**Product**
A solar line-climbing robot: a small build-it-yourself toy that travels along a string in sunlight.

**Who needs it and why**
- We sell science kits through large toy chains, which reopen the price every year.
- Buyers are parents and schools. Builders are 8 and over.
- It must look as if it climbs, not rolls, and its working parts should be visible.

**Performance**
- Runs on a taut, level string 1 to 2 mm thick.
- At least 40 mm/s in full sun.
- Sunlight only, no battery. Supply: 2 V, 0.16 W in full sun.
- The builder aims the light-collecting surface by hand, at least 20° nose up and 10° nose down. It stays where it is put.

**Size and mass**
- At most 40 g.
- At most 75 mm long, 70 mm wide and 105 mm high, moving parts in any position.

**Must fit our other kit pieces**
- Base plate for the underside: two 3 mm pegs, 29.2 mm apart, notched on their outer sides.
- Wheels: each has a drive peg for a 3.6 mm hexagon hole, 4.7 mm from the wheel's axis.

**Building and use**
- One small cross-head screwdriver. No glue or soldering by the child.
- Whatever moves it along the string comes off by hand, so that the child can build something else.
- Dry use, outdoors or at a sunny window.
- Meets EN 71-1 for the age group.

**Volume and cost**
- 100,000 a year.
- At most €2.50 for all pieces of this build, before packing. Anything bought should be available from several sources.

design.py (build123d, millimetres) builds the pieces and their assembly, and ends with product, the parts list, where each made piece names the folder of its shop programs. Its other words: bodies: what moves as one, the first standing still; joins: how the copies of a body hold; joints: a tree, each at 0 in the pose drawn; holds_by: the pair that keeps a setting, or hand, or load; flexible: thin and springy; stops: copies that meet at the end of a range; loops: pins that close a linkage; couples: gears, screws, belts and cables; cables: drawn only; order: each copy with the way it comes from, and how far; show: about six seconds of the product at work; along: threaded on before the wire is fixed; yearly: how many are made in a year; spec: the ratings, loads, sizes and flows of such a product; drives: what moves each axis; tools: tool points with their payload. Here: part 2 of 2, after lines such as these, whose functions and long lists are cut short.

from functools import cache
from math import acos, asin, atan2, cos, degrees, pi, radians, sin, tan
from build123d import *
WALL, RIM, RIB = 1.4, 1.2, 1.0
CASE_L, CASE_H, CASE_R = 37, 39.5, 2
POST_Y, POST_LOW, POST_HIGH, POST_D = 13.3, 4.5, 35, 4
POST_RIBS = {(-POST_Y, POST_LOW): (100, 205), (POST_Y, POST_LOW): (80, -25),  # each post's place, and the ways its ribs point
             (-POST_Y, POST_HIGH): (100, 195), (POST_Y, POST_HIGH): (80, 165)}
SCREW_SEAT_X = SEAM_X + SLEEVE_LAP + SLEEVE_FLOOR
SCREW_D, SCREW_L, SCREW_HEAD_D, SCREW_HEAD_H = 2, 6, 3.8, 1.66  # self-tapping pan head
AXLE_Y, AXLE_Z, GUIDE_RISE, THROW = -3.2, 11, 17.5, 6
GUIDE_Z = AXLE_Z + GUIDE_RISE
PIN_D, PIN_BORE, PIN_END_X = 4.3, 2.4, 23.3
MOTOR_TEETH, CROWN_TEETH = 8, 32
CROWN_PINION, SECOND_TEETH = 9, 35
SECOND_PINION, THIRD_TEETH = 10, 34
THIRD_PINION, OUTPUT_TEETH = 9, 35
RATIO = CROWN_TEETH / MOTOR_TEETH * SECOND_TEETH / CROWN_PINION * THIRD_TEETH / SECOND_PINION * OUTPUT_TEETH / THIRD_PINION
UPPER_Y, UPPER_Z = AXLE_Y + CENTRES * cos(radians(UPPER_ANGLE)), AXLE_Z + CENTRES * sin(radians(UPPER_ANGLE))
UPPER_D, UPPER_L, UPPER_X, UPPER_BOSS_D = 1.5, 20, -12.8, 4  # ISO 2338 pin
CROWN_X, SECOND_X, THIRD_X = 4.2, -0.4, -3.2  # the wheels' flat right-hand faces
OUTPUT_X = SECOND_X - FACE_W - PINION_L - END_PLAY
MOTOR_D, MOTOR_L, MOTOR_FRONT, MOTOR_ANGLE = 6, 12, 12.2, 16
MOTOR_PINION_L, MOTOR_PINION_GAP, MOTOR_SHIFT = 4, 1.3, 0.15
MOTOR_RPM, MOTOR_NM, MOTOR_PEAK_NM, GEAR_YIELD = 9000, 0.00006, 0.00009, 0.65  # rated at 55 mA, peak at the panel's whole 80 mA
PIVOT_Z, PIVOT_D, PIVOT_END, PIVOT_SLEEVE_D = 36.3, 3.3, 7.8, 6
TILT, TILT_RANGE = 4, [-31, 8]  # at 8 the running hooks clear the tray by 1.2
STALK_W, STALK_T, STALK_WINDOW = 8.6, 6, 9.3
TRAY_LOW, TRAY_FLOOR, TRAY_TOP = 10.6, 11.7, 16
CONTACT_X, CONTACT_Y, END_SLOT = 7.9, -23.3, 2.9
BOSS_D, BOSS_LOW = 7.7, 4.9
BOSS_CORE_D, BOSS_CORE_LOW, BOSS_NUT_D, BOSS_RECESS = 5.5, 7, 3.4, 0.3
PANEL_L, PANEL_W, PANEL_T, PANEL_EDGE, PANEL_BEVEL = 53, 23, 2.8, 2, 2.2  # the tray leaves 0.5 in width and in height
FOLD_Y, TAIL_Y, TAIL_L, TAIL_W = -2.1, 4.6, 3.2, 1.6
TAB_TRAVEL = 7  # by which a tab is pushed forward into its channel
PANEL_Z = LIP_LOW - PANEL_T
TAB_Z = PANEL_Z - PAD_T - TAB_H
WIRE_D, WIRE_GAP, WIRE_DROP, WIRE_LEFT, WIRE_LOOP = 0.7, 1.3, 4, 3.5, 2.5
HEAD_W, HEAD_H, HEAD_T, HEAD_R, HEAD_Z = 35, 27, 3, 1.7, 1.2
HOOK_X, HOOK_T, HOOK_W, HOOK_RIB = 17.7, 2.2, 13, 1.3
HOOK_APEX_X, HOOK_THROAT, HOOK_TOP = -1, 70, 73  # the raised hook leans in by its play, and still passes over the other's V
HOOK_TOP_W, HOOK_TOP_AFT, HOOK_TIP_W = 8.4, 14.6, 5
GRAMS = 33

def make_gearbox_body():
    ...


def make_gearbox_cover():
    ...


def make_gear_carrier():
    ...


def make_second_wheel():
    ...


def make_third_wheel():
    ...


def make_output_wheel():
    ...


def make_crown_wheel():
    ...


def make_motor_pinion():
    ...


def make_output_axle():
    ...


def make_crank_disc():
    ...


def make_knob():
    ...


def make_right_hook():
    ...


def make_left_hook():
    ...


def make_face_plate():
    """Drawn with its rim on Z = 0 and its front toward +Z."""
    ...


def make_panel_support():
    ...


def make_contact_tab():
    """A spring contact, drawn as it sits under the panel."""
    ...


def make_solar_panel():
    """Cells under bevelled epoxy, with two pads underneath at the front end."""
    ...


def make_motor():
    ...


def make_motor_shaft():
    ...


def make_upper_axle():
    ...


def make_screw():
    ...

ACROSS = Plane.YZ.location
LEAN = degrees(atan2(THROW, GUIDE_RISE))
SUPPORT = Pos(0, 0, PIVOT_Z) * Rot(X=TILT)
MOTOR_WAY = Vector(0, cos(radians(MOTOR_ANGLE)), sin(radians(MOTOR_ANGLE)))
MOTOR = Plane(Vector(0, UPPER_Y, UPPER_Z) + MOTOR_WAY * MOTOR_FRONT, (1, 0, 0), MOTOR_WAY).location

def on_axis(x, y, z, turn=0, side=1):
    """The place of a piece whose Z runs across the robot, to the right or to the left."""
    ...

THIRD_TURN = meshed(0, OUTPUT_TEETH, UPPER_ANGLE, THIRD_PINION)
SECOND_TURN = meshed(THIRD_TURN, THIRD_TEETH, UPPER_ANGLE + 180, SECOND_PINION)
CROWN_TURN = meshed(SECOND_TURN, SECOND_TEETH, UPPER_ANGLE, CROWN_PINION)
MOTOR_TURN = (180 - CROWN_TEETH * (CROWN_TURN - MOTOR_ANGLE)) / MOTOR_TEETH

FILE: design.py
HOOKS = {side: on_axis(0, AXLE_Y + side * THROW, AXLE_Z, side * LEAN) for side in (1, -1)}

if __name__ == "__main__":
    assembly = Compound(children=[
        ACROSS * make_gearbox_body(),  # Gearbox body-1
        ACROSS * make_gearbox_cover(),  # Gearbox cover-1
        ACROSS * make_gear_carrier(),  # Gear carrier-1
        on_axis(UPPER_X, UPPER_Y, UPPER_Z) * make_upper_axle(),  # Upper axle-1
        on_axis(0, AXLE_Y, AXLE_Z) * make_output_axle(),  # Output axle-1
        on_axis(OUTPUT_X, AXLE_Y, AXLE_Z) * make_output_wheel(),  # Output wheel-1
        on_axis(THIRD_X, UPPER_Y, UPPER_Z, THIRD_TURN) * make_third_wheel(),  # Third wheel-1
        on_axis(SECOND_X, AXLE_Y, AXLE_Z, SECOND_TURN) * make_second_wheel(),  # Second wheel-1
        on_axis(CROWN_X, UPPER_Y, UPPER_Z, CROWN_TURN) * make_crown_wheel(),  # Crown wheel-1
        MOTOR * make_motor(),  # Motor-1
        MOTOR * make_motor_shaft(),  # Motor shaft-1
        MOTOR * Pos(Z=-MOTOR_PINION_GAP) * Rot(Z=MOTOR_TURN) * make_motor_pinion(),  # Motor pinion-1
        *[on_axis(SCREW_SEAT_X, y, z) * make_screw() for y, z in POST_RIBS],  # Screw
        SUPPORT * make_panel_support(),  # Panel support-1
        SUPPORT * Pos(Z=PANEL_Z) * make_solar_panel(),  # Solar panel-1
        *[SUPPORT * Pos(way * CONTACT_X, CONTACT_Y, TAB_Z) * make_contact_tab() for way in (1, -1)],  # Contact tab
        *[SUPPORT * Pos(way * CONTACT_X, CONTACT_Y, BOSS_LOW + BOSS_RECESS) * Rot(X=180) * make_screw() for way in (1, -1)],  # Screw
        *[on_axis(0, AXLE_Y, AXLE_Z, side=side) * make_crank_disc() for side in (1, -1)],  # Crank disc
        HOOKS[1] * make_right_hook(),  # Right hook-1
        HOOKS[-1] * make_left_hook(),  # Left hook-1
        *[on_axis(side * PIN_END_X, AXLE_Y + side * THROW, AXLE_Z, side=side) * make_knob() for side in (1, -1)],  # Knob
        *[on_axis(side * PIN_END_X, AXLE_Y, GUIDE_Z, side=side) * make_knob() for side in (1, -1)],  # Knob
        Pos(0, -CASE_L / 2, HEAD_Z) * Rot(X=90) * make_face_plate(),  # Face plate-1
    ])

IVORY, GREY, NATURAL = "#e6e4d6 plastic", "#737a7b plastic", "#ececee plastic"
X_WAY = [1, 0, 0]
MOTOR_NAME = "coreless DC motor 6 x 12, 2 V 0.1 W"


def moulded(folder, finish=IVORY, material="ABS"):
    return {"folder": folder, "material": material, "finish": finish}


def spot(place, x=0, y=0, z=0):
    return list((place * Pos(x, y, z)).position)


def heading(place, x, y, z):
    return list(((place * Pos(x, y, z)).position - place.position).normalized())


def lead(side, colour):
    """A motor lead: soldered along the underside of its tab's tail, then past the stalk and over the rear post to the motor."""
    tail, beside = CONTACT_Y + TAIL_Y, side * (STALK_W / 2 + WIRE_GAP)
    return {"d": WIRE_D, "finish": colour, "through": [
        ["panel", spot(SUPPORT, side * CONTACT_X, tail, TAB_Z - WIRE_D / 2), heading(SUPPORT, 0, 1, 0)],
        ["panel", spot(SUPPORT, side * CONTACT_X, tail + TAIL_L, TAB_Z - WIRE_D / 2), heading(SUPPORT, 0, 1, 0)],
        ["panel", spot(SUPPORT, beside, STALK_T / 2, TRAY_LOW - WIRE_DROP), heading(SUPPORT, -side * 0.2, 1, -0.3)],
        ["case", [side * WIRE_GAP - WIRE_LEFT, POST_Y, CASE_H], [0, 1, -0.2]],
        ["case", [side * WIRE_GAP - WIRE_LEFT / 2, CASE_L / 2 + WIRE_LOOP, POST_HIGH - WIRE_LOOP], [0.3, 0, -1]],
        ["case", spot(MOTOR, side * WIRE_GAP, 0, MOTOR_L), list(-MOTOR_WAY)]]}


product = {
    "name": "Solar line-climbing robot",
    "yearly": 100000,
    "pieces": {
        "Gearbox body": moulded("gearbox_body"),
        "Gearbox cover": moulded("gearbox_cover"),
        "Gear carrier": moulded("gear_carrier"),
        "Panel support": moulded("panel_support"),
        "Face plate": moulded("face_plate"),
        "Right hook": moulded("right_hook"),
        "Left hook": moulded("left_hook"),
        "Crank disc": moulded("crank_disc", GREY, "acetal (POM)"),
        "Knob": moulded("knob", GREY, "acetal (POM)"),
        "Motor pinion": moulded("motor_pinion", NATURAL, "PA6"),
        "Crown wheel": moulded("crown_wheel", NATURAL, "acetal (POM)"),
        "Second wheel": moulded("second_wheel", NATURAL, "PA6"),
        "Third wheel": moulded("third_wheel", NATURAL, "acetal (POM)"),
        "Output wheel": moulded("output_wheel", NATURAL, "PA6"),
        "Output axle": {"folder": "output_axle", "material": "cold-heading steel C10C", "finish": "nickel"},
        "Contact tab": {"folder": "contact_tab", "material": "phosphor bronze", "finish": "tin", "flexible": True},
        "Upper axle": {"bought": f"ISO2338 {UPPER_D}x{UPPER_L}"},
        "Screw": {"bought": f"TAPPING {SCREW_D}x{SCREW_L}"},
        "Motor": {"bought": MOTOR_NAME, "finish": "nickel", "material": "steel", "grams": 1.4},
        "Motor shaft": {"bought": MOTOR_NAME, "finish": "steel", "material": "steel", "grams": 0.06},
        "Solar panel": {"bought": f"epoxy solar panel {PANEL_L} x {PANEL_W} x {PANEL_T}, 2 V 80 mA", "finish": "#1c1c52 plastic", "material": "epoxy", "grams": 5},
    },
    "bodies": {
        "case": ["Gearbox body-1", "Gearbox cover-1", "Gear carrier-1", "Upper axle-1", "Motor-1", "Face plate-1", "Knob-3", "Knob-4", "Screw-1", "Screw-2", "Screw-3", "Screw-4"],
        "crank": ["Output axle-1", "Output wheel-1", "Crank disc-1", "Crank disc-2", "Knob-1", "Knob-2"],
        "third wheel": ["Third wheel-1"],
        "second wheel": ["Second wheel-1"],
        "crown wheel": ["Crown wheel-1"],
        "rotor": ["Motor shaft-1", "Motor pinion-1"],
        "right hook": ["Right hook-1"],
        "left hook": ["Left hook-1"],
        "panel": ["Panel support-1", "Solar panel-1", "Contact tab-1", "Contact tab-2", "Screw-5", "Screw-6"],
    },
    "joins": [
        ["Gear carrier-1", "Gearbox body-1", "press"],
        ["Motor-1", "Gearbox body-1", "press"],
        ["Face plate-1", "Gearbox body-1", "snap"],
        ["Face plate-1", "Gearbox cover-1", "snap"],
        ["Output wheel-1", "Output axle-1", "press"],
        ["Crank disc-1", "Output axle-1", "press"],
        ["Crank disc-2", "Output axle-1", "press"],
        # A knob only keeps its hook on the pin and passes no torque
        ["Knob-1", "Crank disc-1", "snap"],
        ["Knob-2", "Crank disc-2", "snap"],
        ["Knob-3", "Gearbox cover-1", "snap"],
        ["Knob-4", "Gearbox body-1", "snap"],
        ["Motor pinion-1", "Motor shaft-1", "press"],
        ["Solar panel-1", "Panel support-1", "snap"],
    ],
    "joints": [
        {"name": "crank", "type": "hinge", "on": "case", "moves": "crank", "at": [0, AXLE_Y, AXLE_Z], "axis": X_WAY},
        {"name": "third wheel", "type": "hinge", "on": "case", "moves": "third wheel", "at": [THIRD_X, UPPER_Y, UPPER_Z], "axis": X_WAY},
        # The second wheel spins on the output axle; its angle is counted from the case
        {"name": "second wheel", "type": "hinge", "on": "case", "moves": "second wheel", "at": [SECOND_X, AXLE_Y, AXLE_Z], "axis": X_WAY},
        {"name": "crown wheel", "type": "hinge", "on": "case", "moves": "crown wheel", "at": [CROWN_X, UPPER_Y, UPPER_Z], "axis": X_WAY},
        {"name": "rotor", "type": "hinge", "on": "case", "moves": "rotor", "at": spot(MOTOR), "axis": list(MOTOR_WAY)},
        {"name": "right hook", "type": "hinge", "on": "crank", "moves": "right hook", "at": spot(HOOKS[1], z=HOOK_X + HOOK_T), "axis": X_WAY},
        {"name": "left hook", "type": "hinge", "on": "crank", "moves": "left hook", "at": spot(HOOKS[-1], z=-HOOK_X - HOOK_T), "axis": X_WAY},
        # The running hooks clear the tray over the whole range. Nose up, the tray meets the case; nose down, its toe meets the ribs.
        # Body and cover both grip the pivot and both stop the tray; only the cover is named
        {"name": "panel tilt", "type": "hinge", "on": "case", "moves": "panel", "at": [0, 0, PIVOT_Z], "axis": X_WAY, "range": TILT_RANGE,
         "holds_by": ["Panel support-1", "Gearbox cover-1"]},
    ],
    "stops": [{"joint": "panel tilt", "at": end, "between": ["Panel support-1", "Gearbox cover-1"]} for end in TILT_RANGE],
    "loops": [{"between": [name, "case"], "type": "slot", "at": [side * (HOOK_X + HOOK_T), AXLE_Y, GUIDE_Z], "axis": X_WAY, "along": heading(HOOKS[side], 0, 1, 0)}
              for name, side in (("right hook", 1), ("left hook", -1))],
    "couples": [
        {"follows": "third wheel", "drive": "crank", "ratio": -OUTPUT_TEETH / THIRD_PINION, "between": ["Third wheel-1", "Output wheel-1"]},
        {"follows": "second wheel", "drive": "third wheel", "ratio": -THIRD_TEETH / SECOND_PINION, "between": ["Second wheel-1", "Third wheel-1"]},
        {"follows": "crown wheel", "drive": "second wheel", "ratio": -SECOND_TEETH / CROWN_PINION, "between": ["Crown wheel-1", "Second wheel-1"]},
        {"follows": "rotor", "drive": "crown wheel", "ratio": -CROWN_TEETH / MOTOR_TEETH, "between": ["Motor pinion-1", "Crown wheel-1"]},
    ],
    "drives": [{"joint": "crank", "by": ["Motor-1", "Motor shaft-1"], "rated": MOTOR_NM * RATIO * GEAR_YIELD, "peak": MOTOR_PEAK_NM * RATIO * GEAR_YIELD, "speed": 6 * MOTOR_RPM / RATIO}],
    "tools": [{"on": copy, "at": spot(HOOKS[side], HOOK_TOP_AFT - RIB, HOOK_THROAT, side * HOOK_APEX_X), "payload_kg": GRAMS / 1000} for copy, side in (("Right hook-1", 1), ("Left hook-1", -1))],
    # One rail: the solar panel, 2 V and 80 mA in full sun. The leaf of Contact tab-1 presses on its plus pad, and that tab's red lead goes to the motor;
    # the blue lead returns to Contact tab-2 and the minus pad. Both are 30 AWG. There is no driver, switch, brake or sensor: shade stops it.
    "cables": [lead(1, "red plastic"), lead(-1, "blue plastic")],
    "order": [
        {"put": ["Gearbox body-1"]},
        {"put": ["Upper axle-1"], "from": X_WAY, "travel": 25},
        {"group": "output", "steps": [{"put": ["Output wheel-1"]}, {"put": ["Output axle-1"], "from": X_WAY, "travel": 30}]},
        {"put": ["@output"], "from": X_WAY, "travel": 30},
        {"put": ["Third wheel-1"], "from": X_WAY, "travel": 30},
        {"put": ["Second wheel-1"], "from": X_WAY, "travel": 30},
        {"put": ["Crown wheel-1"], "from": X_WAY, "travel": 25},
        {"put": ["Gear carrier-1"], "from": X_WAY, "travel": 20},
        {"group": "motor", "steps": [{"put": ["Motor-1", "Motor shaft-1"]}, {"put": ["Motor pinion-1"], "from": list(-MOTOR_WAY), "travel": 8}]},
        {"put": ["@motor"], "from": list(MOTOR_WAY), "travel": 25},
        # The tray is fitted out beside the body, within reach of the motor's leads. Each tab is held by its tail, goes up through the floor and forward onto its boss
        {"group": "tray", "steps": [
            {"put": ["Panel support-1"]},
            {"put": ["Solar panel-1"], "from": heading(SUPPORT, 0, 1, 0), "travel": 60},
            {"put": ["Contact tab-1", "Contact tab-2"], "path": [[TAB_TRAVEL * v for v in heading(SUPPORT, 0, 1, 0)], [15 * v for v in heading(SUPPORT, 0, 0, -1)]]},
            {"put": ["Screw-5", "Screw-6"], "from": heading(SUPPORT, 0, 0, -1), "travel": 10}]},
        {"put": ["@tray"], "from": X_WAY, "travel": 35},
        {"put": ["Gearbox cover-1"], "from": X_WAY, "travel": 25},
        {"put": ["Screw-1", "Screw-2", "Screw-3", "Screw-4"], "from": X_WAY, "travel": 25},
        {"put": ["Crank disc-1"], "from": X_WAY, "travel": 15},
        {"put": ["Crank disc-2"], "from": [-1, 0, 0], "travel": 15},
        {"put": ["Right hook-1"], "from": X_WAY, "travel": 40},
        {"put": ["Left hook-1"], "from": [-1, 0, 0], "travel": 40},
        {"put": ["Knob-1", "Knob-3"], "from": X_WAY, "travel": 10},
        {"put": ["Knob-2", "Knob-4"], "from": [-1, 0, 0], "travel": 10},
        {"put": ["Face plate-1"], "from": [0, -1, 0], "travel": 15},
    ],
    "show": [
        {"move": {"panel tilt": -24}, "seconds": 0.8},
        {"move": {"panel tilt": TILT_RANGE[1]}, "seconds": 0.7},
        {"move": {"crank": -1080}, "seconds": 4.5, "steady": True},
        {"move": {"panel tilt": 0}, "seconds": 0.3},
    ],
    "spec": {"grams": GRAMS, "volts": 2, "watts": 0.16},
}
